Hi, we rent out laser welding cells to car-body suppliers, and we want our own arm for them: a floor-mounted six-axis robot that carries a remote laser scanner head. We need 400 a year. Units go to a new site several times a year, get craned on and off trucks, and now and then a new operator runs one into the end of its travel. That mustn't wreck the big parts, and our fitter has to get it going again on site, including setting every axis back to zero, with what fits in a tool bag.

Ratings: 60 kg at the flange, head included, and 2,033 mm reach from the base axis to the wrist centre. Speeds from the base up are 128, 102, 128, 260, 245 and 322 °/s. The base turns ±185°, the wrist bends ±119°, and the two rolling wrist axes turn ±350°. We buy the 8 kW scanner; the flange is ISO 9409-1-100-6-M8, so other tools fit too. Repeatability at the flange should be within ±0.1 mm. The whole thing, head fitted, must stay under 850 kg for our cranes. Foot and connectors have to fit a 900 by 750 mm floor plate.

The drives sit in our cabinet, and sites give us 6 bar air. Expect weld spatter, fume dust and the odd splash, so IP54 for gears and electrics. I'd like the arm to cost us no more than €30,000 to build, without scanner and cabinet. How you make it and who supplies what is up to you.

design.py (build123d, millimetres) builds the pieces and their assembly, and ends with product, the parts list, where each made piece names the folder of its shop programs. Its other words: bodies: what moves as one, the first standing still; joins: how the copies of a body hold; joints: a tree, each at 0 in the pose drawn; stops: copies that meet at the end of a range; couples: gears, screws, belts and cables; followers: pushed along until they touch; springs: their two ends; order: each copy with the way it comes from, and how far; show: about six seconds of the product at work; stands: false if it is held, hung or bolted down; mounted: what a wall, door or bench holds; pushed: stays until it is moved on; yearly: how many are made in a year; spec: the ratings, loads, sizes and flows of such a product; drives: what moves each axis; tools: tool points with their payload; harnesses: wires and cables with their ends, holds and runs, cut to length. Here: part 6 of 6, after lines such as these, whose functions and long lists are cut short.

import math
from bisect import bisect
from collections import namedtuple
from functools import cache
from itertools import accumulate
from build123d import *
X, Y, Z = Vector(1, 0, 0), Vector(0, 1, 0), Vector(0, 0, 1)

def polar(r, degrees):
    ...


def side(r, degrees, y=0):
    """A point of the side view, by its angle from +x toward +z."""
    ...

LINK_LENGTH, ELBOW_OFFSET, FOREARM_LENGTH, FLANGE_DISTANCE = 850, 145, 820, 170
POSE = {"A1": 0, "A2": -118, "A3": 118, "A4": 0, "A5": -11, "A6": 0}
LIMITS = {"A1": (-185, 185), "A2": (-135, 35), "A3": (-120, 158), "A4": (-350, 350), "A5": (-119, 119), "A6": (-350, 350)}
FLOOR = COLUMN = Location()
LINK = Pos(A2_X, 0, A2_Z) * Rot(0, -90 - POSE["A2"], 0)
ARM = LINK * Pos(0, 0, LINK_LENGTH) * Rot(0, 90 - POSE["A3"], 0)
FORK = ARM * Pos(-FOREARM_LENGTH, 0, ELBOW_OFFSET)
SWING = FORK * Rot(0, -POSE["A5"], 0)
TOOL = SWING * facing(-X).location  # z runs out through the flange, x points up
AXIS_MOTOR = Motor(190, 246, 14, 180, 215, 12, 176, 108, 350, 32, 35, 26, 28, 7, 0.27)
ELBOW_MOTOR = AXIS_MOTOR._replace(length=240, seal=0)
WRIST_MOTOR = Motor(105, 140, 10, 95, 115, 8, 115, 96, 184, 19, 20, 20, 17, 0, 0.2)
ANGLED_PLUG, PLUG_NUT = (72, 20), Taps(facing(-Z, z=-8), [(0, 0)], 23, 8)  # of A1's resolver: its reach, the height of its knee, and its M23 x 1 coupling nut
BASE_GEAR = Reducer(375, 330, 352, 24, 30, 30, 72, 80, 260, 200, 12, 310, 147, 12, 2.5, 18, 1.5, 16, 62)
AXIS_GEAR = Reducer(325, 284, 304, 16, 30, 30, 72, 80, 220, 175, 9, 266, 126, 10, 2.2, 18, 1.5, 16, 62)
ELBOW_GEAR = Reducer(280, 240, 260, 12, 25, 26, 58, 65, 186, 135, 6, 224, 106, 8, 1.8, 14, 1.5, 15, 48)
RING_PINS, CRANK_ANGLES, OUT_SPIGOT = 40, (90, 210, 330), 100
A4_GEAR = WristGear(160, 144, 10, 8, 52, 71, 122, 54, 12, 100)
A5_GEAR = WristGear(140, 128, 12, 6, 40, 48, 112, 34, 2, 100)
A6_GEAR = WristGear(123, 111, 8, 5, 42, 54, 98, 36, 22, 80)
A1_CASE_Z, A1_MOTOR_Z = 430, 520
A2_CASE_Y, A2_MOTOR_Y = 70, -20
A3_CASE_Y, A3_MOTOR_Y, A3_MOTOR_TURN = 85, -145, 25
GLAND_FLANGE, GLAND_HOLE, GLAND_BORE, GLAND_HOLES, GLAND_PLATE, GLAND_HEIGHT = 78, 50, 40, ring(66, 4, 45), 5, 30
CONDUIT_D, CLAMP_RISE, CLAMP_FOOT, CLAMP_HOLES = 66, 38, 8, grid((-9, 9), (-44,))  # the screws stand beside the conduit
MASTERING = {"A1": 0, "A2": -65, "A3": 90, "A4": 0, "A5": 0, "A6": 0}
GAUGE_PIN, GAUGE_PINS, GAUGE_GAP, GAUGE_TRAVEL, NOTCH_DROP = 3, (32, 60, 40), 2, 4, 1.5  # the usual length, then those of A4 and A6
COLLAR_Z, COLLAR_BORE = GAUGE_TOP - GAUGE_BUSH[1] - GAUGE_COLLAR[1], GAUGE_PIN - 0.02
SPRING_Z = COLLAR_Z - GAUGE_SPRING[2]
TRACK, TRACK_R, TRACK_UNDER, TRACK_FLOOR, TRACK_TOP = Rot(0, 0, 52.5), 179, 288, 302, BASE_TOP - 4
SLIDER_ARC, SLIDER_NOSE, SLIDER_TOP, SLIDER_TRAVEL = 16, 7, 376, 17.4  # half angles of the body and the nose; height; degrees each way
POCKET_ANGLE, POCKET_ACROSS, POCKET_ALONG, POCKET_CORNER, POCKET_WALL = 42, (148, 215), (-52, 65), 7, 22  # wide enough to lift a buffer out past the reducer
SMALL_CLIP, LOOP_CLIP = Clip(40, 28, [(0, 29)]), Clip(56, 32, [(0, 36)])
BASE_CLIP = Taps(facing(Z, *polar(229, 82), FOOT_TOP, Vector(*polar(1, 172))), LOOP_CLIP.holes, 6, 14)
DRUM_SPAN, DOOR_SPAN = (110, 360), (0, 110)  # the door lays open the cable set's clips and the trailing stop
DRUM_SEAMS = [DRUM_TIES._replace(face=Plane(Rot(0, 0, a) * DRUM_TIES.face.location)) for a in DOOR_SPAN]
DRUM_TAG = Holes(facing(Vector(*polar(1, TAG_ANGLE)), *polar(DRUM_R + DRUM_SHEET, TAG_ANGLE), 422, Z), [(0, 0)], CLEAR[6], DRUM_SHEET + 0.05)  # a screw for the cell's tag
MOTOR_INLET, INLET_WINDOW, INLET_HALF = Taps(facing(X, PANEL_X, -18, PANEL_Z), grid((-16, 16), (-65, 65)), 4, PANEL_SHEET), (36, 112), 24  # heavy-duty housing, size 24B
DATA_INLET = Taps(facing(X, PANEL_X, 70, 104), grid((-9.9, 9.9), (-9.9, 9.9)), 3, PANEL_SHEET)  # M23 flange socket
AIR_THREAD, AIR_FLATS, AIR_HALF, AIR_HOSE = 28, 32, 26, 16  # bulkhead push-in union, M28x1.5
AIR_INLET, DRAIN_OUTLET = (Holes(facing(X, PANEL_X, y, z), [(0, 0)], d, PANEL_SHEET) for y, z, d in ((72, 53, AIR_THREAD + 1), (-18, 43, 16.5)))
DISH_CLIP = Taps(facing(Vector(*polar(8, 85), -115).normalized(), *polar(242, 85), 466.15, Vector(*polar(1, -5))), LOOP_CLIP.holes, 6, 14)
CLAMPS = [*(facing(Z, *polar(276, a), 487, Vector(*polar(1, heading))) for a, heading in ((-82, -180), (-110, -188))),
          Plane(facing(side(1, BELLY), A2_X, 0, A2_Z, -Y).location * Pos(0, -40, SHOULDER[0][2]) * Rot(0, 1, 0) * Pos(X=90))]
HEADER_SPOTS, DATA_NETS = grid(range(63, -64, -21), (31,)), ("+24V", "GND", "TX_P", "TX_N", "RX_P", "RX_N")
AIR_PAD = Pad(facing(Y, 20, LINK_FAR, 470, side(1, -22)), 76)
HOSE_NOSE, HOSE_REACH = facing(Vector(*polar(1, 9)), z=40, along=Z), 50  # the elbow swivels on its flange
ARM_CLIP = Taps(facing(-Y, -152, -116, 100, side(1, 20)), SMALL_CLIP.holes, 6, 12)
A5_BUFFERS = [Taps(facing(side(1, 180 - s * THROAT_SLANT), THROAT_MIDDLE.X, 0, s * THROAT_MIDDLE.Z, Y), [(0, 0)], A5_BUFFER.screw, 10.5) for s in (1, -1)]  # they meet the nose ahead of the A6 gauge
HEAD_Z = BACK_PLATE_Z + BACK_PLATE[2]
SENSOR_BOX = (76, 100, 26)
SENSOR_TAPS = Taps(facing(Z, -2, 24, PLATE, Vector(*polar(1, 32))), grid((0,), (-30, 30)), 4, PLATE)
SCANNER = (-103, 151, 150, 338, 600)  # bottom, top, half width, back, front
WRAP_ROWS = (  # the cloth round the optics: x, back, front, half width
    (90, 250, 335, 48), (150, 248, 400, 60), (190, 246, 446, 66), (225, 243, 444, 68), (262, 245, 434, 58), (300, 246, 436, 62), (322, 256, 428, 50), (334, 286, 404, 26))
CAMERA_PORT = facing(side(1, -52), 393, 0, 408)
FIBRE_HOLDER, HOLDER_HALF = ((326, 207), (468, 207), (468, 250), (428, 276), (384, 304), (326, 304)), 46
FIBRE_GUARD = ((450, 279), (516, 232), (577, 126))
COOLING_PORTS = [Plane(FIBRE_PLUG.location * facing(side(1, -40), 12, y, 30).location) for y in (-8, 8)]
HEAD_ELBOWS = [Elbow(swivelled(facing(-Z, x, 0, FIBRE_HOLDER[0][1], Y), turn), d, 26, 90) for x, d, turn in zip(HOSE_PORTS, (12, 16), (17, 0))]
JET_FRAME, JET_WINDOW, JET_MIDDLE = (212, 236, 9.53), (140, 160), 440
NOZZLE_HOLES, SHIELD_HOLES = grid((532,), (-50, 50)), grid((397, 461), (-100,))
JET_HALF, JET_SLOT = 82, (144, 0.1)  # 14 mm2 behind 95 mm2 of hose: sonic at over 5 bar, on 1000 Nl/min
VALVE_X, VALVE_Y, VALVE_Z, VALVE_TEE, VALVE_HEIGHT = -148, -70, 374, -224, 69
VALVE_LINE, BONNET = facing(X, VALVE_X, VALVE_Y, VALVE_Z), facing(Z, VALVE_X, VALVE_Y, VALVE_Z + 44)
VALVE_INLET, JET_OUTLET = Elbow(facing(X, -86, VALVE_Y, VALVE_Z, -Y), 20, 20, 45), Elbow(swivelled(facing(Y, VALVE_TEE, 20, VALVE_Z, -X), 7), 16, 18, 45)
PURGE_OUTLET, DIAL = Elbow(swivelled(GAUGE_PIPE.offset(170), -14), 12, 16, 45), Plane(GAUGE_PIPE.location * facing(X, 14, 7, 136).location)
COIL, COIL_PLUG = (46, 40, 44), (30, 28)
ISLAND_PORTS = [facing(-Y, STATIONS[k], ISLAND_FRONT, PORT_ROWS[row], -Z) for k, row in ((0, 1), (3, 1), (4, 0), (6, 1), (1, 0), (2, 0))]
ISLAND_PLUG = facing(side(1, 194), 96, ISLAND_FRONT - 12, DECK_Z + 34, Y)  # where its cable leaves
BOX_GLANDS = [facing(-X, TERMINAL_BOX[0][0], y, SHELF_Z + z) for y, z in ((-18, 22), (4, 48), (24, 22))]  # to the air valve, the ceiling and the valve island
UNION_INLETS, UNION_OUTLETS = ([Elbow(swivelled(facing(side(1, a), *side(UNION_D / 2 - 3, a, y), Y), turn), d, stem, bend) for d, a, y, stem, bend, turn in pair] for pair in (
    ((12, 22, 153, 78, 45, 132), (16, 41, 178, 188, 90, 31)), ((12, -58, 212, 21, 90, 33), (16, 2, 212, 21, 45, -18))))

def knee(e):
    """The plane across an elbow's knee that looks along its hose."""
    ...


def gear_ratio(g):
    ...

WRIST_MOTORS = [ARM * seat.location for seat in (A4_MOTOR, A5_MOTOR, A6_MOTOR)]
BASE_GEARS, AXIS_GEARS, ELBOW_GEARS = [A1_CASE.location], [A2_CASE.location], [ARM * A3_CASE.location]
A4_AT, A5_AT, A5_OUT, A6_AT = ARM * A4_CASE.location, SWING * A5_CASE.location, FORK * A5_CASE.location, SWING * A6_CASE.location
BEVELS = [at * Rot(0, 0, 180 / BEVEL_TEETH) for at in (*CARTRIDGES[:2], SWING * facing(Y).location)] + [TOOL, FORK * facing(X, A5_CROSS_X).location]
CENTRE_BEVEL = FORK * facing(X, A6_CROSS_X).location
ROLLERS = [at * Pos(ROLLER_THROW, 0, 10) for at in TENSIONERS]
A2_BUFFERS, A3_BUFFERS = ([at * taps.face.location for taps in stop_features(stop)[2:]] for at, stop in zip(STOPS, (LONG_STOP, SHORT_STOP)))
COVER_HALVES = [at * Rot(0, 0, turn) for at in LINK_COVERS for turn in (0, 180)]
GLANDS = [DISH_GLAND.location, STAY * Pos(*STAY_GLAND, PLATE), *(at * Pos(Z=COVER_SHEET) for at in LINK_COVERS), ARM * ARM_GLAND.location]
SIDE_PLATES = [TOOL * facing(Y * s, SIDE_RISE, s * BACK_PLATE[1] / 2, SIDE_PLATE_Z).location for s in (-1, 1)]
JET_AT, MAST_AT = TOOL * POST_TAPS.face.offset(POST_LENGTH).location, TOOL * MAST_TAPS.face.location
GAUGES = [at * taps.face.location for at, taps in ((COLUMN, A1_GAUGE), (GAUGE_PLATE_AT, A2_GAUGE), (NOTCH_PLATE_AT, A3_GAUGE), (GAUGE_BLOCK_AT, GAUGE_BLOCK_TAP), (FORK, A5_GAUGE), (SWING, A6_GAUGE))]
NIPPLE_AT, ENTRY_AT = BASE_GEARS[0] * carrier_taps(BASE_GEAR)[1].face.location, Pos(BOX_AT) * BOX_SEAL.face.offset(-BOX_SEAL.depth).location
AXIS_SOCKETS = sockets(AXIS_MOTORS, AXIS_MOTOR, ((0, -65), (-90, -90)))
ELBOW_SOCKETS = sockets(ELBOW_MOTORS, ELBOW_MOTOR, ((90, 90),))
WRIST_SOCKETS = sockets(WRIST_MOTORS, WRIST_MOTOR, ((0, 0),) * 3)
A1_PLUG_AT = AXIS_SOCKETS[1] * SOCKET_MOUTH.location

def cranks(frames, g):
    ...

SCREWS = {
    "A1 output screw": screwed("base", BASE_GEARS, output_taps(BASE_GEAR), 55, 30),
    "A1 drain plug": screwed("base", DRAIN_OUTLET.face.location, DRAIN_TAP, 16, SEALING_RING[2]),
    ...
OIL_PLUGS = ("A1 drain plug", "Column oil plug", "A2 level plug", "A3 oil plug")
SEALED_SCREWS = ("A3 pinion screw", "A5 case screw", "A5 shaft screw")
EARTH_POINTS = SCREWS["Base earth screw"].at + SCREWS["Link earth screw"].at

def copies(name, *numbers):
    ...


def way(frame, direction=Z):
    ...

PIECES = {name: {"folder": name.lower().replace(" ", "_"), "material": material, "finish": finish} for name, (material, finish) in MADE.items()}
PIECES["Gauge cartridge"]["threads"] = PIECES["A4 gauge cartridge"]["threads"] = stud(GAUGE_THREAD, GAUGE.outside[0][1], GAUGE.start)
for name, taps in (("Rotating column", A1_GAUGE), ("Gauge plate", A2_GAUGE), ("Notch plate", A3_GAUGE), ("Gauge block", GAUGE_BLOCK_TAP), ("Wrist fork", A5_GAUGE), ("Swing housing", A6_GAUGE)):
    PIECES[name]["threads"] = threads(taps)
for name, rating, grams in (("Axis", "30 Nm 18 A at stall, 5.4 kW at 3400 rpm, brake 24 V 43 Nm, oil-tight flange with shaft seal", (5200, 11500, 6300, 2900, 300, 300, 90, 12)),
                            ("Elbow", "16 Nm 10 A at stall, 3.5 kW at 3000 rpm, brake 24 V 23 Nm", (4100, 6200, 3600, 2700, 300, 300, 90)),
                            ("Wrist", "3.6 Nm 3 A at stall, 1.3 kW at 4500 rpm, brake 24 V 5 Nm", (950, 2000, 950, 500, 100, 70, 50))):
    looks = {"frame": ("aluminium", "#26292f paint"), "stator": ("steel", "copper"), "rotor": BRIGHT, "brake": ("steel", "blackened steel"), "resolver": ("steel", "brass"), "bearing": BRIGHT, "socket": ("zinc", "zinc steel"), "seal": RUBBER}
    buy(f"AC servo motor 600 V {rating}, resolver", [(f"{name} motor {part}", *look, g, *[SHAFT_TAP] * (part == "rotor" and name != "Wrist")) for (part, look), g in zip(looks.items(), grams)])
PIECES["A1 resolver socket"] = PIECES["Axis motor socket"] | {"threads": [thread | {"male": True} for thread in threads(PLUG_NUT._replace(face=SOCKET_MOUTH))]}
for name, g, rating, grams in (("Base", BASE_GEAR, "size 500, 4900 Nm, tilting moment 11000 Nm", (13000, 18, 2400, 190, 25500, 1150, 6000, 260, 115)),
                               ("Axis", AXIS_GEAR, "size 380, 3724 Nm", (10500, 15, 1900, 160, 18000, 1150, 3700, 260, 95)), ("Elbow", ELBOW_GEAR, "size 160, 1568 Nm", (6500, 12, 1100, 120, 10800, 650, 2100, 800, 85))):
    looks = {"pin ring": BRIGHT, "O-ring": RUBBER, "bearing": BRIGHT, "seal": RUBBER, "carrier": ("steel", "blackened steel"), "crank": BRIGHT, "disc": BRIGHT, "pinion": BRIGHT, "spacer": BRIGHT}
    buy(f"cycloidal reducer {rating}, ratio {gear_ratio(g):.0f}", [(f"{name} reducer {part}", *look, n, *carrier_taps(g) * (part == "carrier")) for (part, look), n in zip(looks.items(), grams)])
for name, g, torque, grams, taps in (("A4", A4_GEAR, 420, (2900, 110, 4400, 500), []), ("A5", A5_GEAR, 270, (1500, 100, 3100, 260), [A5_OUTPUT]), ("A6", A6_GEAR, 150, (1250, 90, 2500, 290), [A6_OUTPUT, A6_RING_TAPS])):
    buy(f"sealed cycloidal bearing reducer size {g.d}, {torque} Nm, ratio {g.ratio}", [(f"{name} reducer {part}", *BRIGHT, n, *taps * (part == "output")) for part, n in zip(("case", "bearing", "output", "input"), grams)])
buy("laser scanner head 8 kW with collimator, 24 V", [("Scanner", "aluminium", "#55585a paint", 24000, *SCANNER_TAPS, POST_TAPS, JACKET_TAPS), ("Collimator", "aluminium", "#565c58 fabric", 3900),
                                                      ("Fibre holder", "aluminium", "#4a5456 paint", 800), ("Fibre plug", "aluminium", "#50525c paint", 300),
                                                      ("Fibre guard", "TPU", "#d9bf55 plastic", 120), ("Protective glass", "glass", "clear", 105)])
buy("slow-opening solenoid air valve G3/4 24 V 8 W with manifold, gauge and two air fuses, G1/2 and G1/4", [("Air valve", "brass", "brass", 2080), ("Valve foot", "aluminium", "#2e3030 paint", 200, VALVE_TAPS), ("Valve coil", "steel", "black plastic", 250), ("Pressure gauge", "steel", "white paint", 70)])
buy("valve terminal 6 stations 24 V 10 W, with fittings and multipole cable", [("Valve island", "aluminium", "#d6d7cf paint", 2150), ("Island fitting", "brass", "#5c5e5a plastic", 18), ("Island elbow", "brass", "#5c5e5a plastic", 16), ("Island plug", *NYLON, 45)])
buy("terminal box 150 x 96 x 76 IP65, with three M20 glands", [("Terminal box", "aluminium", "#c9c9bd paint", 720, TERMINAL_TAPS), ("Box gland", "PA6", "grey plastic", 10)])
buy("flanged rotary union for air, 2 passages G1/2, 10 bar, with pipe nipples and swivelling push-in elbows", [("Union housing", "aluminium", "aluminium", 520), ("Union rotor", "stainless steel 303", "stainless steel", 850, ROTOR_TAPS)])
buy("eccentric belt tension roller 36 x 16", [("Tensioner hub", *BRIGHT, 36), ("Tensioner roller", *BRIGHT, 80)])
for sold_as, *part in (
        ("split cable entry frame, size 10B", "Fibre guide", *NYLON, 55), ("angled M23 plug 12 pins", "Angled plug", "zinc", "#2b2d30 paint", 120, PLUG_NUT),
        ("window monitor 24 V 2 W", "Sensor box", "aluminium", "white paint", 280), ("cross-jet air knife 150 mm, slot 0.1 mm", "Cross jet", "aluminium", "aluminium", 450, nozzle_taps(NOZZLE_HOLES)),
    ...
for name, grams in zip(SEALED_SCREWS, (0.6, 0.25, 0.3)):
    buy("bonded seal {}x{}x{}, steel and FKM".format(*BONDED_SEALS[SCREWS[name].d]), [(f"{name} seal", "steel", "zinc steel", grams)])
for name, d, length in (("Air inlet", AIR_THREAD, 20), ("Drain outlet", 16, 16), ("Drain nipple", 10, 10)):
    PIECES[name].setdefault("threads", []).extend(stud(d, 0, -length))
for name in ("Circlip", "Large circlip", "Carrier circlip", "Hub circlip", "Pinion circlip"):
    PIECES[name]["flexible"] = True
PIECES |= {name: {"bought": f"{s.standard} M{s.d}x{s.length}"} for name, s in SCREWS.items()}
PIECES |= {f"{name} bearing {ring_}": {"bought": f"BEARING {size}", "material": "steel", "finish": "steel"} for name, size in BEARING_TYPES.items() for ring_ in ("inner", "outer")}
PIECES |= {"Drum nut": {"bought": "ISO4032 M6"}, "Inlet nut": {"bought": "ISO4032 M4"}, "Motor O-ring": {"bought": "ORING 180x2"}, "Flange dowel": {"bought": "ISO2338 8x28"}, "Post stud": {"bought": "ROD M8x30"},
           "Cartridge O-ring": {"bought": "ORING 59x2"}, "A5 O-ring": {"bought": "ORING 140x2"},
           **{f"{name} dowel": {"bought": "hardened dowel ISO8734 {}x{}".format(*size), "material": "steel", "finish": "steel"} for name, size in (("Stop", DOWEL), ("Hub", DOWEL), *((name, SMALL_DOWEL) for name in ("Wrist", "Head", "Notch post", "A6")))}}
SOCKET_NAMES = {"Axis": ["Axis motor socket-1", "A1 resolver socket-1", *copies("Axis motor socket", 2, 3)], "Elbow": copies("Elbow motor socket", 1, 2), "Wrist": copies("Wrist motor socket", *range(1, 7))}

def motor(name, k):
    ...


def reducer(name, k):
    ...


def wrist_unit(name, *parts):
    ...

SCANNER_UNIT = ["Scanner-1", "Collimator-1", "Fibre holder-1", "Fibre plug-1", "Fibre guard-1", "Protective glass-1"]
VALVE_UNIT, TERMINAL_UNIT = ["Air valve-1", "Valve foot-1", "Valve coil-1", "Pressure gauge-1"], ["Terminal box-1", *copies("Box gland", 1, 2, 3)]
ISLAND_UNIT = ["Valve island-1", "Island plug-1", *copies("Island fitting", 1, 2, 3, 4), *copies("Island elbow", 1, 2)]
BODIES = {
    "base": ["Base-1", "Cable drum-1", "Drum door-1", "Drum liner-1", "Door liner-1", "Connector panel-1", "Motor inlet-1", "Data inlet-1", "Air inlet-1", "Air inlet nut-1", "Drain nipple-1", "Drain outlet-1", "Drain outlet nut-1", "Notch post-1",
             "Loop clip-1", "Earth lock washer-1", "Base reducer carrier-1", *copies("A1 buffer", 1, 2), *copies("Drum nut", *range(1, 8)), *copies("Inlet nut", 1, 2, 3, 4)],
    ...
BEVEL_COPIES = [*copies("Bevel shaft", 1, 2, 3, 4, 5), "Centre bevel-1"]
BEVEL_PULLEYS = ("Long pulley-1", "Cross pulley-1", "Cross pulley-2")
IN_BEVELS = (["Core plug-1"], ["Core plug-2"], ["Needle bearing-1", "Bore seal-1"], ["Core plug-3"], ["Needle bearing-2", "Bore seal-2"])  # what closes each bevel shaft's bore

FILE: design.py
PRESSED = [  # each copy, and what it is pressed into or onto
    ("A4 pulley-1", "Outer shaft-1"), ("Key-6", "Outer shaft-1"), ("Key-7", "Outer shaft-1"), ("A5 pulley-1", "Middle shaft-1"), ("Key-8", "Middle shaft-1"),
    ("Input pulley-1", "A5 input shaft-1"), ("Small key-1", "A5 input shaft-1"), *zip(BEVEL_PULLEYS, BEVEL_COPIES),
    ("Centre shaft-1", "Coupling-1"), ("Steady bush-1", "Centre shaft-1"), ("Stub shaft-1", "Centre bevel-1"), ("Small key-2", "Stub shaft-1"), ("Small key-3", "Stub shaft-1"),
    ("Outer shaft bearing inner-1", "A4 pulley-1"), ("Middle shaft bearing inner-1", "A5 pulley-1"),
    ("Trunnion bearing outer-1", "Swing housing-1"), ("Trunnion seal-1", "Swing housing-1"), ("Gear cap-1", "Wrist fork-1"), ("Flange dowel-1", "Tool flange-1"),
    ("Grommet-1", "Rotating column-1"), ("Grommet-2", "Rotating column-1"), ("Cable entry-1", "Converter box-1"), ("Hub dowel-1", "Axis reducer carrier-1"), ("Hub dowel-2", "Elbow reducer carrier-1"),
    *((copy, "Forearm-1") for copy in ("A3 shaft seal-1", "Sealing grommet-1", "Belt plug-1", "Belt plug-2", "Wrist dowel-1")),
    *zip(copies("Notch pin", 1, 2, 3), ("Link arm-1", "Link arm-1", "Swing housing-1")),
    *zip(copies("Large pulley rim", 1, 2, 3, 4), ("Motor pulley-1", "Motor pulley-2", "A4 pulley-1", "A5 pulley-1")), *zip(copies("Small pulley rim", 1, 2, 3, 4), (*BEVEL_PULLEYS, "Input pulley-1")),
    *((f"Stop dowel-{n + 1}", ("Base reducer pin ring-1", "Rotating column-1", "Forearm-1")[n // 2]) for n in range(6)),
    *((f"Head dowel-{n + 1}", ("Back plate-1", "Scanner-1")[n // 4]) for n in range(8)),
    *((f"{name} dowel-{n}", host) for name, host in (("Notch post", "Base-1"), ("A6", "A6 reducer output-1")) for n in (1, 2)),
    *((copy, f"Bevel shaft-{k}") for k, inside in enumerate(IN_BEVELS, 1) for copy in (f"Key-{k}", f"Bearing spacer-{k}", *inside)),
    *((f"Bevel seal-{k}", f"Bearing cartridge-{k}" if k < 5 else "Wrist fork-1") for k in range(1, 6)),
    *((f"Bevel bearing inner-{n + 1}", BEVEL_COPIES[n // 2 if n < 9 else -1]) for n in range(11)), ("Pinion bearing inner-1", "Bevel shaft-5")]
# Each gauge's body, its pin, and the piece whose notch the pin feels
GAUGED = (("column", "Gauge pin-1", "Notch post-1"), ("column", "Gauge pin-2", "Notch pin-1"), ("forearm", "Gauge pin-3", "Notch pin-2"),
          ("forearm", "A4 gauge pin-1", "A4 notch ring-1"), ("fork", "Gauge pin-4", "Notch pin-3"), ("swing", "A6 gauge pin-1", "A6 notch ring-1"))
GAUGE_CARTRIDGES = dict(enumerate([*copies("Gauge cartridge", 1, 2, 3), "A4 gauge cartridge-1", *copies("Gauge cartridge", 4, 5)], 1))
for k, (body, feeler, _) in enumerate(GAUGED, 1):
    BODIES[body] += [GAUGE_CARTRIDGES[k], f"Gauge spring-{k}"]
    BODIES[f"A{k} gauge"] = [feeler]
    PRESSED += [(f"Gauge collar-{k}", feeler), (f"Gauge bush-{k}", GAUGE_CARTRIDGES[k])]
for copy, host in PRESSED:
    next(body for body in BODIES.values() if host in body).append(copy)
for name, s in SCREWS.items():
    for piece in (name, *[f"{name} seal"] * (name in SEALED_SCREWS)):
        BODIES.setdefault(s.body, []).extend(copies(piece, *range(1, len(s.at) + 1)))
for k, body in enumerate((SCREWS[name].body for name in OIL_PLUGS for _ in SCREWS[name].at), 1):
    BODIES[body].append(f"Copper washer-{k}")


def hinge(name, on, frame, axis=Z, moves=None):
    return {"name": name, "type": "hinge", "on": on, "moves": moves or name, "at": frame.position, "axis": way(frame, axis)}


AXES = (("A1", "base", COLUMN * Pos(Z=A1_CASE_Z), -Z, "column"), ("A2", "column", LINK * Pos(Y=A2_CASE_Y), -Y, "link"), ("A3", "link", ARM * Pos(Y=A3_CASE_Y), -Y, "forearm"),
        ("A4", "forearm", A4_AT, Z, "fork"), ("A5", "fork", FORK, -Y, "swing"), ("A6", "swing", A6_AT, Z, "tool"))
# The ranges are the bare robot's. Buffers back up A2, A3 and A5, and the trailing stop A1
JOINTS = [hinge(*axis) | {"range": [limit - POSE[axis[0]] for limit in LIMITS[axis[0]]]} for axis in AXES]
JOINTS.append(hinge("trailing stop", "base", Pos(Z=TRACK_FLOOR)) | {"range": [-SLIDER_TRAVEL, SLIDER_TRAVEL]})
END_STOPS = [{"joint": "trailing stop", "at": s * SLIDER_TRAVEL, "between": ["Trailing stop-1", f"A1 buffer-{k}"]} for k, s in ((1, 1), (2, -1))]
SPRINGS = []
for k, (at, (body, feeler, notch)) in enumerate(zip(GAUGES, GAUGED), 1):
    name, collar = f"A{k} gauge", f"Gauge collar-{k}"
    travel, between = (GAUGE_GAP + NOTCH_DROP, [feeler, notch]) if POSE[f"A{k}"] == MASTERING[f"A{k}"] else (GAUGE_TRAVEL, [collar, GAUGE_CARTRIDGES[k]])
    if k == 5:
        travel, between = GAUGE_GAP, [feeler, "Swing housing-1"]  # beside its notch
    JOINTS.append(hinge(name, body, at, -Z) | {"type": "slide", "range": [0, travel]})
    END_STOPS += [{"joint": name, "at": 0, "between": [collar, f"Gauge bush-{k}"]}, {"joint": name, "at": travel, "between": between}]
    SPRINGS.append({"copy": f"Gauge spring-{k}", "from": [body, (at * Pos(Z=SPRING_Z)).position], "to": [name, (at * Pos(Z=COLLAR_Z)).position]})
COUPLES = []
for axis, name, rotor, g, at, case, carrier, sense in (("A1", "Base", "Axis motor rotor-1", BASE_GEAR, BASE_GEARS[0], "column", "base", -1), ("A2", "Axis", "Axis motor rotor-2", AXIS_GEAR, AXIS_GEARS[0], "column", "link", -1),
                                                       ("A3", "Elbow", "Elbow motor rotor-1", ELBOW_GEAR, ELBOW_GEARS[0], "forearm", "link", 1)):
    pinion, pins, first = (f"{name} reducer {part}-1" for part in ("pinion", "pin ring", "crank"))
    stages = [(f"{axis} rotor", [pinion, rotor], case, at, gear_ratio(g), first)]
    stages += [(f"{axis} crank {n + 1}", [f"{name} reducer crank-{n + 1}"], carrier, place, -RING_PINS, pinion) for n, place in enumerate(cranks([at], g))]
    stages += [(f"{axis} orbit", [f"{name} reducer spacer-1"], carrier, at, -RING_PINS, pins)]
    stages += [(f"{axis} disc {n + 1}", [f"{name} reducer disc-{n + 1}"], f"{axis} orbit", at * Pos(X=s * g.throw), RING_PINS, pins) for n, s in enumerate((1, -1))]
    for body, parts, on, place, ratio, mate in stages:
        BODIES[body] = parts + BODIES.get(body, [])
        JOINTS.append(hinge(body, on, place))
        COUPLES.append({"follows": body, "drive": axis, "ratio": sense * ratio, "between": [parts[0], mate], "unit": True})
# The A5 and A6 shafts run in both forearm and fork, and the A6 idler between fork and swing: each is hinged on one of them. Turning A4 or A5
# also turns the axes after it, which the controller takes out
for body, on, place, drive, between, how in (
        ("A4 shaft", "forearm", A4_AT, "A4", ("A4 reducer input-1", "A4 reducer output-1"), {"ratio": -A4_GEAR.ratio, "unit": True}),
        ("A4 rotor", "forearm", WRIST_MOTORS[0], "A4 shaft", ("Motor pulley-1", "A4 pulley-1"), {"belt": "A4 motor belt-1"}),
        ("A5 input", "swing", A5_OUT, "A5", ("A5 reducer input-1", "A5 reducer output-1"), {"ratio": A5_GEAR.ratio, "unit": True}),
        ("A5 cross shaft", "fork", BEVELS[0], "A5 input", ("Long pulley-1", "Input pulley-1"), {"belt": "A5 wrist belt-1"}),
        ("A5 shaft", "fork", BEVELS[4], "A5 cross shaft", ("Bevel shaft-5", "Bevel shaft-1"), {"ratio": -1}),
        ("A5 rotor", "forearm", WRIST_MOTORS[1], "A5 shaft", ("Motor pulley-2", "A5 pulley-1"), {"belt": "A5 motor belt-1"}),
        ("A6 input", "swing", BEVELS[3], "A6", ("A6 reducer input-1", "A6 reducer output-1"), {"ratio": -A6_GEAR.ratio, "unit": True}),
        ("A6 idler", "swing", BEVELS[2], "A6 input", ("Bevel shaft-3", "Bevel shaft-4"), {"ratio": -1}),
        ("A6 cross shaft", "fork", BEVELS[1], "A6 idler", ("Cross pulley-1", "Cross pulley-2"), {"belt": "A6 wrist belt-1"}),
        ("A6 rotor", "fork", CENTRE_BEVEL, "A6 cross shaft", ("Centre bevel-1", "Bevel shaft-2"), {"ratio": -1})):
    JOINTS.append(hinge(body, on, place))
    COUPLES.append({"follows": body, "drive": drive, "between": between} | how)
JOINTS += [hinge(name, "fork", at) for name, at in zip(("A6 roller", "A5 roller"), ROLLERS)]
BODIES["forearm"] += ["A4 motor belt-1", "A5 motor belt-1"]
BODIES["fork"] += ["A5 wrist belt-1", "A6 wrist belt-1"]
# Rated: the lesser of reducer and motor through its gearing. The A6 motor turns with A5 as well as with A4
DRIVES = [{"joint": axis, "by": [f"{name} motor stator-{k}", f"{name} motor rotor-{k}"], "rated": rated, "peak": peak, "speed": speed, "brake": True} | more
          for axis, name, k, rated, peak, speed, more in (("A1", "Axis", 1, 3700, 7800, 128, {}), ("A2", "Axis", 2, 3700, 7800, 102, {}), ("A3", "Elbow", 1, 1560, 3900, 128, {}),
                                                          ("A4", "Wrist", 1, 290, 750, 260, {}), ("A5", "Wrist", 2, 270, 670, 245, {"with": "A4"}), ("A6", "Wrist", 3, 150, 370, 322, {"with": "A4"}))]


def put(names, direction=None, travel=80):
    return {"put": [names] if isinstance(names, str) else names} | ({"from": direction, "travel": travel} if direction else {})


def group(name, steps, direction=None, travel=80):
    return [{"group": name, "steps": steps}, put("@" + name, direction, travel)]


def fasten(*names):
    """A step for each lot of screws that go in the same way."""
    steps = {}
    for name in names:
        if name in SEALED_SCREWS:
            steps[name] = put(copies(f"{name} seal", *range(1, len(SCREWS[name].at) + 1)), way(SCREWS[name].at[0]), 40)
        for k, at in enumerate(SCREWS[name].at):
            steps.setdefault((name, *(round(v, 3) for v in way(at))), put([], way(at), SCREWS[name].length + 10))["put"].append(f"{name}-{k + 1}")
    return list(steps.values())


def tuck(names, *moves):
    """It comes in from the side; the moves lead from its place outward."""
    return {"put": names, "path": moves}


def threaded(belt_):
    return {"put": [belt_], "in_place": "threaded"}


def rings(name, k=1):
    return [f"{name} bearing inner-{k}", f"{name} bearing outer-{k}"]


def rimmed(pulley, rim, teeth, direction):
    """A pulley with its rim pressed on from the hub's end; teeth: the way from the hub to the teeth."""
    return group(pulley.lower(), [put(pulley), put(rim, -teeth)], direction)


def bevel_set(k):
    """A pinion shaft, built up on the press with its toothed end backed: bearings, seal track and key, and its cartridge and pulley if it has them."""
    out = way(BEVELS[k - 1])
    steps = [put(f"Bevel shaft-{k}"), *(put(copy, out) for copy in IN_BEVELS[k - 1]), put(rings("Bevel", 2 * k - 1), out), put(f"Bearing spacer-{k}", out),
             *[put(f"Bearing cartridge-{k}", -out)] * (k < 5), put(f"Bevel seal-{k}", out), put(rings("Bevel", 2 * k) if k < 5 else rings("Pinion"), out)]
    if k < 5:
        steps += [put(f"Circlip-{k}", out), put(f"Cartridge shim-{k}", -out), *[put(f"Cartridge O-ring-{min(k, 3)}", -out)] * (k != 3)]
    else:
        steps.append(put("Pinion circlip-1", out))
    steps.append(put(f"Key-{k}", way(BEVELS[k - 1], X), 20))
    if k < 4:
        steps += rimmed(BEVEL_PULLEYS[k - 1], f"Small pulley rim-{k}", out, out)
    return group(f"bevel set {k}", steps, out, 130)


def gauge_set(k):
    out = way(GAUGES[k - 1])
    feeler = group(f"gauge pin {k}", [put(GAUGED[k - 1][1]), put(f"Gauge collar-{k}", out)], out)
    return group(f"gauge {k}", [put(GAUGE_CARTRIDGES[k]), put(f"Gauge spring-{k}", out), *feeler, put(f"Gauge bush-{k}", out)], out, 60)


def main_motor(axis, parts, gear, back, travel):
    """A motor goes in with its pinion screwed on."""
    return [*group(f"{axis} motor", [put(parts), put(f"{gear} reducer pinion-1", -back), *fasten(f"{axis} pinion screw")], back, travel), *fasten(f"{axis} motor screw")]


def belt_motor(axis, k):
    steps = [put(motor("Wrist", k)), *rimmed(f"Motor pulley-{k}", f"Large pulley rim-{k}", -X, -X), *fasten(f"{axis} motor set screw")]
    return [*group(f"{axis} motor", steps, X), put(copies("Motor washer", *range(4 * k - 3, 4 * k + 1)), X, 30), *fasten(f"{axis} motor screw")]


UP, OUT, DOOR_WAY = way(TOOL, X), way(TOOL), Vector(*polar(1, sum(DOOR_SPAN) / 2))
PANEL_STEPS = [put("Connector panel-1"), put(["Air inlet-1", "Drain outlet-1"], X), put(["Air inlet nut-1", "Drain outlet nut-1"], -X), put(["Motor inlet-1", "Data inlet-1", "Copper washer-1"], X),
               *fasten("Motor inlet screw", "Data inlet screw", "A1 drain plug"), put(copies("Inlet nut", 1, 2, 3, 4), -X)]
BASE_STEPS = [
    put("Base-1"), put("Trailing stop-1", Z) | {"turn": {"at": [0, 0, 0], "axis": Z, "angle": POCKET_ANGLE + 2}}, put(copies("A1 buffer", 1, 2), Z), *fasten("A1 buffer screw"),
    put("Earth lock washer-1", Z), *fasten("Base earth screw", "Earth bolt"), put("Drum liner-1", Z, 300), put("Cable drum-1", Z, 300), *fasten("Drum screw", "Tag screw"), put("Drum nut-7", -DRUM_TAG.face.z_dir, 20),
    put(copies("Notch post dowel", 1, 2), Z), put("Notch post-1", Z), *fasten("Notch post screw")]
COLUMN_STEPS = [
    put("Rotating column-1"), *fasten("Thread plug"), put(reducer("Base", 1), -Z, 150), *fasten("A1 case screw"), put(copies("Stop dowel", 1, 2), -Z), put(["Stop dog-1", "Drain nipple-1"], -Z), *fasten("Dog screw"),
    put("Conduit stay-1", Y), *fasten("Stay screw"), *group("base", BASE_STEPS, -Z, 300), *fasten("A1 output screw")]
SWING_STEPS = [
    put("Swing housing-1"), *bevel_set(4), *fasten("A6 cartridge screw"),
    *group("A6 reducer", [put(wrist_unit("A6", "output", "input")), put(copies("A6 dowel", 1, 2), OUT), put("A6 notch ring-1", -OUT), *fasten("Notch ring screw")], OUT), *fasten("A6 case screw"),
    put("Tool flange-1", OUT), *fasten("Flange screw"), put("Flange dowel-1", OUT),
    put("A5 O-ring-1", -Y), put(wrist_unit("A5", "output", "input"), -Y), *fasten("A5 case screw"),
    put(["Trunnion seal-1", "Notch pin-3"], Y), put(rings("Trunnion"), Y), *gauge_set(6)]
WRIST_STEPS = [
    put("Wrist fork-1"), *(put(f"A5 buffer-{k}", taps.face.z_dir) for k, taps in enumerate(A5_BUFFERS, 1)), *fasten("A5 buffer screw"),
    *group("centre bevel", [put("Stub shaft-1"), put("Small key-2", Z, 20), put("Centre bevel-1", -X), put("Centre shim-1", X, 190), put(rings("Bevel", 10), X, 190), put(rings("Bevel", 11), X, 190)], X, 180),
    put("Centre shim-2", X, 160), put("Circlip-5", X, 160), put("Pinion shim-1", X), *bevel_set(5), put("Support ring-1", X), put("Pinion shim-2", X),
    put("Small key-3", Z, 20), put("Shaft socket-1", X), *fasten("Socket set screw"), *bevel_set(1), *bevel_set(2),
    *group("swing", SWING_STEPS, -X, 220), *bevel_set(3), *fasten("Cartridge screw"), put("A6 wrist belt-1", Y),
    *group("A5 input", [put("A5 input shaft-1"), put("Small key-1", X, 20), *rimmed("Input pulley-1", "Small pulley rim-4", Y, Y)], Y, 220), *fasten("A5 shaft screw"),
    put(["Hub cap-1", "Gear cap-1"], -Y), *fasten("A5 output screw"),
    put(["Pulley flange-2", "Tensioner spacer-1"], Y), *fasten("Cross pulley screw"), put(["Tensioner hub-1", "Tensioner roller-1"], Y), *fasten("A6 tensioner screw"),
    put("A5 wrist belt-1", Y), put("Pulley flange-1", Y), put(["Tensioner hub-2", "Tensioner roller-2"], Y), *fasten("Long pulley screw", "A5 tensioner screw"), *gauge_set(5), put("Belt cover-1", Y), *fasten("Belt cover screw"),
    *group("A4 reducer", [put("A4 housing-1"), put(wrist_unit("A4", "output", "input"), X), *fasten("A4 case screw")], X), put("A4 notch ring-1", X), *fasten("A4 output screw", "Fork oil plug", "Swing oil plug")]
FOREARM_STEPS = [
    put("Forearm-1"), put(reducer("Elbow", 1), Y, 300), *fasten("A3 case screw"), put("A3 shaft seal-1", -Y), *main_motor("A3", motor("Elbow", 1), "Elbow", -Y, 240), *fasten("Forearm oil plug"),
    *group("outer shaft", [put("Outer shaft-1"), put(copies("Key", 6, 7), Z, 20), *rimmed("A4 pulley-1", "Large pulley rim-3", X, X), *fasten("A4 pulley set screw"), put(rings("Outer shaft"), -X, 660)], X, 780),
    put("Large circlip-1", X, 100), put("Wrist dowel-1", -X), *group("wrist", WRIST_STEPS, -X, 120),
    *(tuck(copies("Wrist screw", *range(k, k + 5)), -90 * X, 120 * s * Z) for k, s in ((1, 1), (6, -1))), threaded("A4 motor belt-1"),
    *group("middle shaft", [put("Middle shaft-1"), put("Key-8", Z, 20), *rimmed("A5 pulley-1", "Large pulley rim-4", X, X), *fasten("A5 pulley set screw")], X, 780), threaded("A5 motor belt-1"),
    *group("tail carrier", [put("Tail carrier-1"), put(rings("Middle shaft"), X), put("Carrier circlip-1", X)], X), put("Hub circlip-1", X), *belt_motor("A4", 1), *belt_motor("A5", 2),
    *group("A6 motor", [put(motor("Wrist", 3)), put("Coupling-1", -X), *fasten("Coupling set screw"), put("Centre shaft-1", -X), put("Steady bush-1", -X, 380)], X, 740), *fasten("A6 motor screw"),
    put(["Stop dowel-5", "Stop dowel-6", "Hub dowel-2", "Belt plug-2"], Y), put(["Stop block-1", "Notch plate-1"], Y), *fasten("A3 stop screw", "Notch screw"), *gauge_set(3),
    put(["Gauge block-1", "Belt plug-1"], -Y), *gauge_set(4), *fasten("Gauge block screw"), *(put(f"A3 buffer-{k}", way(at), 30) for k, at in enumerate(A3_BUFFERS, 1)), *fasten("A3 buffer screw")]
SCANNER_STEPS = [
    put(SCANNER_UNIT), put("Head jacket-1", OUT, 300), *fasten("Jacket screw"), put(copies("Post stud", 1, 2, 3, 4), -UP), put(copies("Post head", 1, 2, 3, 4), -UP),
    put(copies("Post stud", 5, 6, 7, 8), -UP), put(copies("Post", 1, 2, 3, 4), -UP),
    *group("jet frame", [put("Jet frame-1"), put("Cross jet-1", UP), put("Fume nozzle-1", -UP), *fasten("Cross jet screw", "Fume nozzle screw")], -UP), *fasten("Frame screw")]
ORDER = [
    *group("column on base", COLUMN_STEPS), put(reducer("Axis", 1), Y, 180), put("Copper washer-2", Z, 20), put("Copper washer-3", -Y), *fasten("A2 case screw", "Column oil plug"),
    put(copies("Conduit clamp", 1, 2), Z), put("Conduit clamp-3", CLAMPS[2].z_dir), *fasten("Clamp screw"), put(copies("Grommet", 1, 2), -Y),
    *group("box", [put("Converter box-1"), put("Cable entry-1", Y), put("Box bracket-1", X), *fasten("Bracket screw")], -Y), *fasten("Box screw"), put("Converter board-1", Z, 120), *fasten("Board screw"),
    put("Motor O-ring-1", Z, 450), *main_motor("A1", motor("Axis", 1), "Base", Z, 450), put("Angled plug-1", way(A1_PLUG_AT), 30), put("Motor O-ring-2", -Y, 220), *main_motor("A2", motor("Axis", 2), "Axis", -Y, 220),
    *gauge_set(1), put(["Stop dowel-3", "Stop dowel-4", "Hub dowel-1", "Gauge plate-1"], Y), *fasten("Gauge plate screw"), *gauge_set(2),
    put("Long stop block-1", Y), *fasten("A2 stop screw"), *(put(f"A2 {end_} buffer-1", way(at), 30) for end_, at in zip(("rear", "front"), A2_BUFFERS)), *fasten("A2 buffer screw"),
    *group("link", [put("Link arm-1"), put(copies("Notch pin", 1, 2), -Y)], Y), put(["Copper washer-4", *copies("Hub washer", *range(1, 10))], Y), *fasten("A2 output screw", "A2 level plug"),
    *group("forearm", FOREARM_STEPS, -Y), put(["Copper washer-5", *copies("Hub washer", *range(10, 16))], Y), *fasten("A3 output screw", "A3 oil plug"),
    # The cable set is laid here, with drum and link open; clips, split glands and covers close round it afterwards
    *(tuck([copy], lift, 200 * DOOR_WAY) for lift, *lot in ((160 * Z, "Loop clip-1", "Base clip screw-1"), (40 * DISH_CLIP.face.z_dir, "Loop clip-2"), (70 * DISH_CLIP.face.z_dir, "Dish clip screw-1")) for copy in lot),
    *(tuck(lot, -50 * Z, 200 * DOOR_WAY) for lot in (["Conduit gland-1"], copies("Column gland screw", 1, 2, 3, 4))),
    put(copies("Conduit gland", 2, 5), Y), put(["Sealing grommet-1", "Conduit clip-1"], -Y), put(copies("Column gland screw", 5, 6, 7, 8), Y, 30), *fasten("Forearm gland screw", "Clip screw"),
    *(tuck([f"Link cover-{k}"], 15 * Y, 140 * way(at, X)) for k, at in enumerate(COVER_HALVES, 1)),
    put([*copies("Conduit gland", 3, 4), "Earth lock washer-2"], Y), *fasten("Link cover screw", "Link gland screw", "Link earth screw"),
    put("Door liner-1", DOOR_WAY), put("Drum door-1", DOOR_WAY), *fasten("Door screw", "Drum tie screw"),
    *(put(copies("Drum nut", 3 * k + 1, 3 * k + 2, 3 * k + 3), -seam.face.z_dir, 20) for k, seam in enumerate(DRUM_SEAMS)),
    put("Hose elbow-1", Y), *fasten("Hose elbow screw"), *group("panel", PANEL_STEPS, X), *fasten("Panel screw"),
    put("Box lid-1", Z), *fasten("Lid screw"),
    put("Service plate-1", Z), *fasten("Service plate screw"), put(ISLAND_UNIT, Z), *fasten("Island screw"),
    *group("shelf", [put("Service shelf-1"), put(VALVE_UNIT, Z), put(TERMINAL_UNIT, Z), *fasten("Valve screw")], Z), *fasten("Shelf screw"),
    put("Union plate-1", Y), *fasten("Union plate screw"), put(["Union housing-1", "Union rotor-1"], Y), tuck(["Union screw-1"], 18 * Y, side(150, -35), 120 * Y), put(copies("Union screw", 2, 3, 4), Y, 120),
    put("Drive arm-1", Y), *fasten("Drive arm screw", "Union rotor screw"),
    put("Head adapter-1", OUT), put("Back plate-1", OUT), *fasten("Head screw"), put("Cable mast-1", OUT), *fasten("Mast screw"), put("Fibre guide-1", OUT), *fasten("Guide screw"),
    put("Side plate-1", -Y), put("Side plate-2", Y), *fasten("Side plate screw"), *group("scanner", SCANNER_STEPS, OUT, 200), *fasten("Scanner screw"),
    put(copies("Head dowel", 1, 2, 5, 6), Y), put(copies("Head dowel", 3, 4, 7, 8), -Y), put("Sensor box-1", -Y), *fasten("Sensor screw")]


# ================================================================ wiring
# Supply rails; the drives, brake outputs and the stop circuit that cuts them are in the controller's cabinet:
#   3 x 0..400 V from six fused inverters, by the motor inlet: A1 and A2 18 A on 6x4 and its 40 A modules, A3 10 A on 6x1.5 and A4 to A6 3 A on 6x0.75 on its 16 A modules
#   24 V brake outputs, 1 A (A1 to A3) and 0.5 A (A4 to A6): two cores of each motor's cable
#   Earth: a core to each motor, and so to column and forearm; 4 mm2 from the inlet's leading contacts to base and link; the cell's own bond on the earth bolt
#   Screens: the motor cables' end on the inlet's frame and in the plugs' shells, those of data and resolvers in the shells and the box's EMC entry
#   24 V 0.4 A and RS-422, by the data inlet, to J1 of the converter board; J2 to J7 feed and read each resolver and thermistor on 4x2x0.14
#   24 V 2 A from the cell's ceiling to the terminal box, for the valve island and the air valve
#   24 V 6 A, data, cooling water and the laser's fibre from the ceiling to the head; the scanner feeds the window monitor
#   Air at 6 bar from the air inlet, through the link and the air valve, to the valve island, and through the air fuses, the rotary union and the head to its nozzles
CORE_COLOURS = ("white", "brown", "green", "yellow", "grey", "pink", "blue", "red")


def resolver_nets(axis):
    return *(f"{winding}{axis}_{pole}" for winding in ("EXC", "SIN", "COS") for pole in "PN"), f"TEMP{axis}", "GND"


def points(frame, *spots_):
    return [list((frame * Pos(*p)).position) for p in spots_]


def end(on, by, frame, at=(0, 0, 0), out=Z, **words):
    return {"on": on, "by": by, "at": points(frame, at)[0], "out": way(frame, out)} | words


def fitted(on, frame, fitting):
    return end(on, "fitting", frame * knee(fitting).location, (0, 0, 1.6 * fitting.d))


def box_gland(k):
    return end(f"Box gland-{k}", "lead", ARM * BOX_GLANDS[k - 1].location, (0, 0, 26))


def goes_on(body, frame, at, out):
    return {"by": "open", "body": body, "at": points(frame, at)[0], "out": way(frame, out)}


def hold(frame, at, along, by=None):
    return {"at": points(frame, at)[0], "along": way(frame, along)} | ({"by": by} if by else {})


def lead(name, kind, d, start, stop, length, through, cover=None, **words):
    """A harness of one ready-made cable or hose."""
    via = ["start", length, *through, "stop"]
    return {"name": name, "ends": {"start": start, "stop": stop}, "runs": [{"via": via, "cover": cover} if cover else via], "cables": [{"kind": kind, "d": d, "from": "start", "to": "stop"} | words]}


ENDS = {"motors": end("Connector panel-1", "heavy-duty 14", MOTOR_INLET.face.location, (0, INLET_HALF, -8), -Z, drawn="Motor inlet-1", amps=40, mm2=6, fitted_in_place=True),
        "small motors": end("Connector panel-1", "heavy-duty 24", MOTOR_INLET.face.location, (0, -INLET_HALF, -8), -Z, drawn="Motor inlet-1", amps=16, mm2=4, fitted_in_place=True),
        "data": end("Connector panel-1", "M23 12", DATA_INLET.face.location, (0, 0, -8), -Z, drawn="Data inlet-1", fitted_in_place=True),
        "air": end("Connector panel-1", "fitting", AIR_INLET.face.location, (0, 0, -AIR_HALF), -Z, drawn="Air inlet-1"),
        "hose elbow": end("Link arm-1", "fitting", LINK * AIR_PAD.face.location, out=-Z, drawn="Hose elbow-1"),
        "base earth": end("Base earth screw-1", "ring M5", EARTH_POINTS[0], out=X, row=Z), "link earth": end("Link earth screw-1", "ring M5", EARTH_POINTS[1], out=X, row=Y),
        **{f"J{k}": {"board": "Converter board-1", "ref": f"J{k}", "keyed": "numbered sleeves and stepped lengths"} for k in range(1, 8)}}
CABLES = [{"kind": "3x2x0.25 screened robot cable", "from": "data", "to": "J1", "cores": [[net, str(n), str(n), colour, 0.4 if n < 3 else 0.02] for n, (net, colour) in enumerate(zip(DATA_NETS, CORE_COLOURS), 1)]},
          {"kind": "PU hose 16x11", "d": 16, "from": "air", "to": "hose elbow"}]
for axis, (name, m, frames, k, amps) in enumerate((("Axis", AXIS_MOTOR, AXIS_SOCKETS, 0, 18), ("Axis", AXIS_MOTOR, AXIS_SOCKETS, 2, 18), ("Elbow", ELBOW_MOTOR, ELBOW_SOCKETS, 0, 10),
                                                   *(("Wrist", WRIST_MOTOR, WRIST_SOCKETS, k, 3) for k in (0, 2, 4))), 1):
    size, copper, d, brake, pair = {"Axis": ("M23", 4, 13.2, 1, 1.5), "Elbow": ("M23", 1.5, 10.2, 1, 0.75), "Wrist": ("M17", 0.75, 8.2, 0.5, 0.75)}[name]
    inlet, first = ("motors", 6 * (axis - 1)) if name == "Axis" else ("small motors", 6 * (axis - 3))
    for n, (role, pins) in enumerate((("power", 6), ("resolver", 12))):
        ENDS[f"A{axis} {role}"] = end(SOCKET_NAMES[name][k + n], f"{size} {pins}", frames[k + n], (m.socket, 0, 0.95 * m.socket), X, keyed="numbered sleeves and stepped lengths")
    cores = (("U", "black", amps), ("V", "brown", amps), ("PE", "green-yellow", 0), ("BRAKE_P", f"white {pair} mm2", brake), ("BRAKE_N", f"blue {pair} mm2", brake), ("W", "grey", amps))
    CABLES += [{"kind": f"6x{copper} screened robot cable 600 V", "d": d, "from": inlet, "to": f"A{axis} power", "cores": [[f"{net}{axis}", str(first + n), str(n), *rest] for n, (net, *rest) in enumerate(cores, 1)]},
               {"kind": "4x2x0.14 screened robot cable", "from": f"J{axis + 1}", "to": f"A{axis} resolver", "cores": [[net, str(n), str(n), colour, 0.03] for n, (net, colour) in enumerate(zip(resolver_nets(axis), CORE_COLOURS), 1)]}]
ENDS["A1 resolver"] |= end("A1 resolver socket-1", "M23 12", A1_PLUG_AT, (ANGLED_PLUG[0], 0, ANGLED_PLUG[1]), X, drawn="Angled plug-1")

HOLDS = {"foot": hold(BASE_CLIP.face.location, (0, 0, LOOP_CLIP.rise), X, "Loop clip-1"), "clip": hold(ARM * ARM_CLIP.face.location, (0, 0, SMALL_CLIP.rise), X, "Conduit clip-1"),
         "dish": hold(DISH_CLIP.face.location, (0, 0, LOOP_CLIP.rise), X, "Loop clip-2"),
         **{f"gland {k}": hold(at, (0, 0, GLAND_HEIGHT - 8), Z, f"Conduit gland-{k}") for k, at in enumerate(GLANDS, 1)},
         **{f"clamp {k}": hold(face.location, (0, 0, CLAMP_RISE), X, f"Conduit clamp-{k}") for k, face in enumerate(CLAMPS, 1)},
         "column": hold(COLUMN, (188, 50, 560), -Y), "A1": hold(COLUMN, (AXIS_MOTOR.body / 2 + 3, -30, 715), Z, "tape") | {"on": "Axis motor frame-1"}, "box": hold(ENTRY_AT, (0, 0, -7), -Z, "Cable entry-1"), "A2": hold(COLUMN, (-172, -272, 892), Vector(-0.68, -0.41, 0.61)),
         "mouth": hold(COLUMN, (176, -205, 526), Vector(-0.66, -0.75)), "link": hold(LINK, (0, 218, 330), Z), "tail": hold(ARM, (205, -140, 45), X)}
# The glands across A2 and A3 are tightened with the joint at the middle of its range: the cables then twist 118 and 171 degrees a metre each way
RUNS = [
    {"via": ["motors", 515, [300, -20, 72], [222, 70, 60], [162, 162, 56], "foot"], "cover": "sleeve"}, ["motors", 140, "base earth"],
    {"via": ["small motors", 490, [300, 22, 74], [232, 88, 62], [166, 166, 58], "foot"], "cover": "sleeve"},
    ["data", 474, [300, 62, 92], [238, 95, 78], [170, 170, 66], "foot"], ["air", 451, [300, 64, 51], [238, 95, 46], [170, 170, 48], "foot"],
    {"via": ["foot", 1560, *([*polar(230, a), z] for a, z in ((116, 62), (158, 66), (200, 80), (234, 142), (246, 250), (234, 358), (200, 412), (158, 426), (118, 430))), "dish"], "cover": "conduit 42"},
    {"via": ["dish", 290, *([*polar(248, a), z] for a, z in ((68, 420), (55, 382), (42, 372), (35, 405))), "gland 1"], "cover": "sleeve"}, ["gland 3", 270, *points(LINK, (14, 358, 30), (46, 325, 110), (56, 296, 170)), "link earth"],
    {"via": ["gland 1", 158, "column"], "cover": "sleeve"},
    ["column", 250, [170, -25, 600], [125, -5, 660], "A1 power"], ["column", 235, [150, -30, 600], "A1", 205, [125, -45, 755], [190, -62, 770], "A1 resolver"], {"via": ["column", 235, [165, -50, 605], "box"], "cover": "sleeve"},
    *(["box", length, f"J{k}"] for k, length in enumerate((175, 180, 190, 200, 220, 225, 240), 1)),
    {"via": ["column", 745, [165, -60, 580], [60, -104, 630], [-40, -97, 645], [-92, -150, 655], [-84, -195, 704], [-95, -215, 775], [-129, -240, 838], "A2"], "cover": "sleeve"},
    ["A2", 135, "A2 power"], ["A2", 100, "A2 resolver"],
    {"via": ["column", 262, [188, -70, 542], [190, -150, 535], "mouth"], "cover": "sleeve"},
    {"via": ["mouth", 163, "clamp 1", 134, "clamp 2", 490, [-209, -256, 530], [-325, -250, 560], [-418, -195, 602], "clamp 3"], "cover": "conduit 50"},
    {"via": ["clamp 3", 276, "gland 2", 720, [-361, 280, 526], [-358, 410, 590], [-355, 450, 700], [-352, 405, 795], "gland 3"], "cover": "braid"},
    {"via": ["gland 3", 405, *points(LINK, (0, 240, 25), (0, 220, 110)), "link", 610, *points(LINK, (-30, 215, 480), (0, 220, 740), (0, 240, 825)), "gland 4"], "cover": "braid"},
    ["link", 215, *points(LINK, (16, 220, 430)), "hose elbow"],
    {"via": ["gland 4", 815, *points(ARM, (-20, 420, 6), (-125, 490, 37), (-245, 440, 72), (-286, 290, 84)), "gland 5"], "cover": "conduit 29"},
    {"via": ["gland 5", 350, *points(ARM, (-272, 10, 84), (-245, -75, 82), (-226, -118, 83)), "clip"], "cover": "sleeve"},
    {"via": ["clip", 415, *points(ARM, (-75, -142, 133), (0, -142, 158), (65, -142, 148), (119, -142, 95), (160, -142, 56)), "tail"], "cover": "conduit 29"},
    ["tail", 345, *points(ARM, (280, -180, 30), (270, -275, 0)), "A3 power"], ["tail", 420, *points(ARM, (285, -190, 20), (250, -310, -15)), "A3 resolver"],
    ["tail", 130, "A4 power"], ["tail", 135, "A4 resolver"], ["tail", 125, "A5 power"], ["tail", 135, "A5 resolver"],
    ["tail", 460, *points(ARM, (270, -185, 100), (272, -195, 190), (262, -120, 245), (255, -50, 238)), "A6 power"], ["tail", 480, *points(ARM, (280, -185, 100), (282, -195, 190), (270, -120, 245), (262, -20, 238)), "A6 resolver"]]
HARNESSES = [
    {"name": "Cable set", "after": "A3 oil plug-1", "ends": ENDS, "holds": HOLDS, "runs": RUNS, "cables": CABLES,
     "wires": [["PE", f"motors.{pin_}", f"{stud_} earth.1", "4 mm2 green-yellow flex"] for pin_, stud_ in ((13, "base"), (14, "link"))]},
    lead("A1 drain hose", "black PU hose 10x7", 10, end("Drain nipple-1", "fitting", NIPPLE_AT, (0, 0, 14)), end("Drain outlet-1", "fitting", DRAIN_OUTLET.face.location, (0, 0, -16), -Z), 610,
         [[8, -2, 190], [60, -13, 95], [150, -32, 72], [280, -30, 44]]) | {"after": "A1 output screw-1"},
    lead("Air hose", "blue PU hose 25x19", 25, end("Link arm-1", "fitting", LINK * AIR_PAD.face.location * HOSE_NOSE.location, (0, 0, HOSE_REACH), drawn="Hose elbow-1"), fitted("Air valve-1", ARM, VALVE_INLET), 1900,
         points(ARM, (-70, 330, -480), (50, 300, -585), (180, 230, -600), (290, 110, -520), (345, -40, -370), (335, -190, -170), (290, -290, 50), (190, -295, 245), (60, -190, 360))),
    # The slack of these four hoses bows sideways, and winds round the wrist as A4 and A6 turn
    lead("Purge hose", "blue PU hose 12x8", 12, fitted("Air valve-1", ARM, PURGE_OUTLET), fitted("Union housing-1", FORK, UNION_INLETS[0]), 1080,
         points(FORK, (365, -297, 14), (185, -376, 10), (85, -231, 101), (135, -32, 135), (130, 90, 100))),
    lead("Cross-jet hose", "blue PU hose 16x11", 16, fitted("Air valve-1", ARM, JET_OUTLET), fitted("Union housing-1", FORK, UNION_INLETS[1]), 1245,
         points(FORK, (490, 275, 240), (440, 510, 230), (240, 610, 215), (110, 425, 195))),
    lead("Head purge hose", "blue PU hose 12x8", 12, fitted("Union rotor-1", SWING, UNION_OUTLETS[0]), fitted("Fibre holder-1", TOOL, HEAD_ELBOWS[0]), 1210,
         points(FORK, (110, 450, -10), (130, 555, 200), (70, 480, 410), (-20, 280, 500))),
    lead("Head jet hose", "blue PU hose 16x11", 16, fitted("Union rotor-1", SWING, UNION_OUTLETS[1]), fitted("Fibre holder-1", TOOL, HEAD_ELBOWS[1]), 1170,
         points(FORK, (160, 410, -55), (130, 545, 110), (20, 480, 295), (-70, 280, 380))),
    *(lead(name, f"blue PU hose {d}x{bore}", d, end("Fibre holder-1", "fitting", TOOL, (FIBRE_HOLDER[0][0], y, 226), -X), end("Scanner-1", "fitting", TOOL, (WRAP_ROWS[0][0], y, 226), X), 236, [])
      for name, d, bore, y in (("Purge drop", 12, 8, 28), ("Jet drop", 16, 11, -28))),
    lead("Island air", "black PU hose 8x6", 8, end("Air valve-1", "fitting", ARM, (VALVE_X + 36, VALVE_Y - 28, VALVE_Z), -Y), end("Island fitting-1", "fitting", ARM * ISLAND_PORTS[0].location, (0, 0, 18)), 175,
         points(ARM, (-136, -155, 338))),
    lead("Fume feed", "grey PU hose 6x4", 6, end("Scanner-1", "fitting", TOOL, (-62, -94, 328), -X), end("Fume nozzle-1", "fitting", JET_AT, (SHIELD_HOLES[0][0] - 16, SHIELD_HOLES[0][1], JET_FRAME[2] + 25), -X), 362,
         points(TOOL, (-180, -98, 326), (-325, -100, 320), (-368, -100, 334))),
    *(lead(f"Cooling {name}", "black PU hose 8x6", 8, end("Fibre plug-1", "fitting", TOOL * port.location, (0, 0, 20)), goes_on("tool", TOOL, (610, port.origin.Y, 258), side(1, 130)), 186,
           points(TOOL, (520, port.origin.Y, 308))) for name, port in zip(("flow", "return"), COOLING_PORTS)),
    # The jet's feeds run outside the posts, 45 mm clear of the frame's window, in sleeves of silicone-coated glass
    *(lead(name, "grey PU hose 10x7", 10, end("Scanner-1", "fitting", TOOL, (SCANNER[0], s * 134, z), -X), end("Cross jet-1", "fitting", JET_AT * Rot(180, 0, 0), (NOZZLE_HOLES[0][0], -s * JET_HALF, 24), -Y * s), length,
           points(TOOL, (-170, s * 136, z + 20), (-250, s * 146, 450), (-305, s * 142, 515)), "grey sleeve") for name, s, z, length in (("Jet feed", -1, 365, 345), ("Second jet feed", 1, 385, 330))),
    lead("Monitor cable", "M8 sensor cable", 6, end("Scanner-1", "M8 4", TOOL, (-62, -70, 320), -X), end("Sensor box-1", "lead", SIDE_PLATES[0] * SENSOR_TAPS.face.location, (-SENSOR_BOX[0] / 2, 0, 13), -X), 280,
         points(TOOL, (-140, -85, 290), (-125, -110, 225)), amps=0.1),
    lead("Mirror cable", "screened cable", 7, end("Scanner-1", "lead", TOOL, (-85, -30, SCANNER[3]), -Z), end("Scanner-1", "lead", TOOL, (-77, 30, HEAD_Z + 40)), 128, points(TOOL, (-100, 0, 287)), amps=3),
    lead("Mirror air", "grey PU hose 6x4", 6, end("Scanner-1", "fitting", TOOL, (-94, 50, SCANNER[3]), -Z), end("Scanner-1", "fitting", TOOL, (-80, 10, HEAD_Z + 16), -Z), 245,
         points(TOOL, (-125, 45, 290), (-138, 35, 235), (-115, 20, 180))),
    lead("Island cable", "black valve cable", 12, end("Island plug-1", "lead", ARM * ISLAND_PLUG.location), box_gland(3), 625,
         points(ARM, (-20, -92, 268), (-100, -75, 243), (-135, 0, 244), (-120, 85, 250), (-85, 95, 320), (-30, 45, 348)), amps=0.5),
    lead("Valve cable", "valve cable", 5, box_gland(1), end("Valve coil-1", "lead", ARM * BONNET.location, (COIL[0] / 2 + COIL_PLUG[0] / 2, COIL_PLUG[1] / 2, COIL[2] / 2 + 4), Y), 200, points(ARM, (-80, -15, 400)), amps=0.35),
    lead("Service supply", "control cable", 12, box_gland(2), goes_on("forearm", ARM, (-70, 4, 520), -Z), 210, points(ARM, (-50, 4, 405)), amps=2),
    lead("Head supply", "hybrid cable", 12, end("Collimator-1", "lead", TOOL * CAMERA_PORT.location), goes_on("tool", TOOL, (560, -58, 165), side(1, 135)), 306,
         points(TOOL, (465, -42, 300)), amps=6),
    lead("Laser fibre", "orange fibre", 13, end("Fibre guard-1", "lead", TOOL, (FIBRE_GUARD[2][0], 0, FIBRE_GUARD[2][1]), side(1, -76)), goes_on("tool", SWING, (71, 0, 870), side(1, 242)), 372, [])]

product = {
    "name": "Six-axis laser welding robot, 60 kg, 2033 mm reach",
    "yearly": 400,
    "pieces": PIECES,
    "bodies": BODIES,
    "joins": [[*pair, "press"] for pair in PRESSED],
    "joints": JOINTS,
    "stops": END_STOPS,
    "springs": SPRINGS,
    "followers": [{"joint": "trailing stop", "between": ["Trailing stop-1", "Stop dog-1"], "pushed": True}],
    "couples": COUPLES,
    "drives": DRIVES,
    "tools": [{"on": "Tool flange-1", "at": (TOOL * Pos(Z=FLANGE_DISTANCE)).position, "payload_kg": 60}],
    "order": ORDER,
    "harnesses": HARNESSES,
    "show": [{"move": {"A1": 25, "A2": 45, "A3": -25, "A5": -9}, "seconds": 1.3},
             {"move": {"A1": -20, "A2": 58, "A3": -42, "A5": -5, "A6": 15}, "seconds": 1.6, "steady": True},
             {"move": {"A1": -35, "A2": 88, "A3": -75, "A4": 40, "A5": -28, "A6": -45}, "seconds": 1.3},
             {"move": {"A1": 15, "A2": 70, "A3": -55, "A4": -35, "A5": -20, "A6": 40}, "seconds": 1.5, "steady": True},
             {"move": dict.fromkeys(POSE, 0), "seconds": 1.3}],
    "stands": False,
    "mounted": ["Base-1"],
    "spec": {"grams": 715000, "mates": [["Tool flange-1", "PCD 100"]]},
}
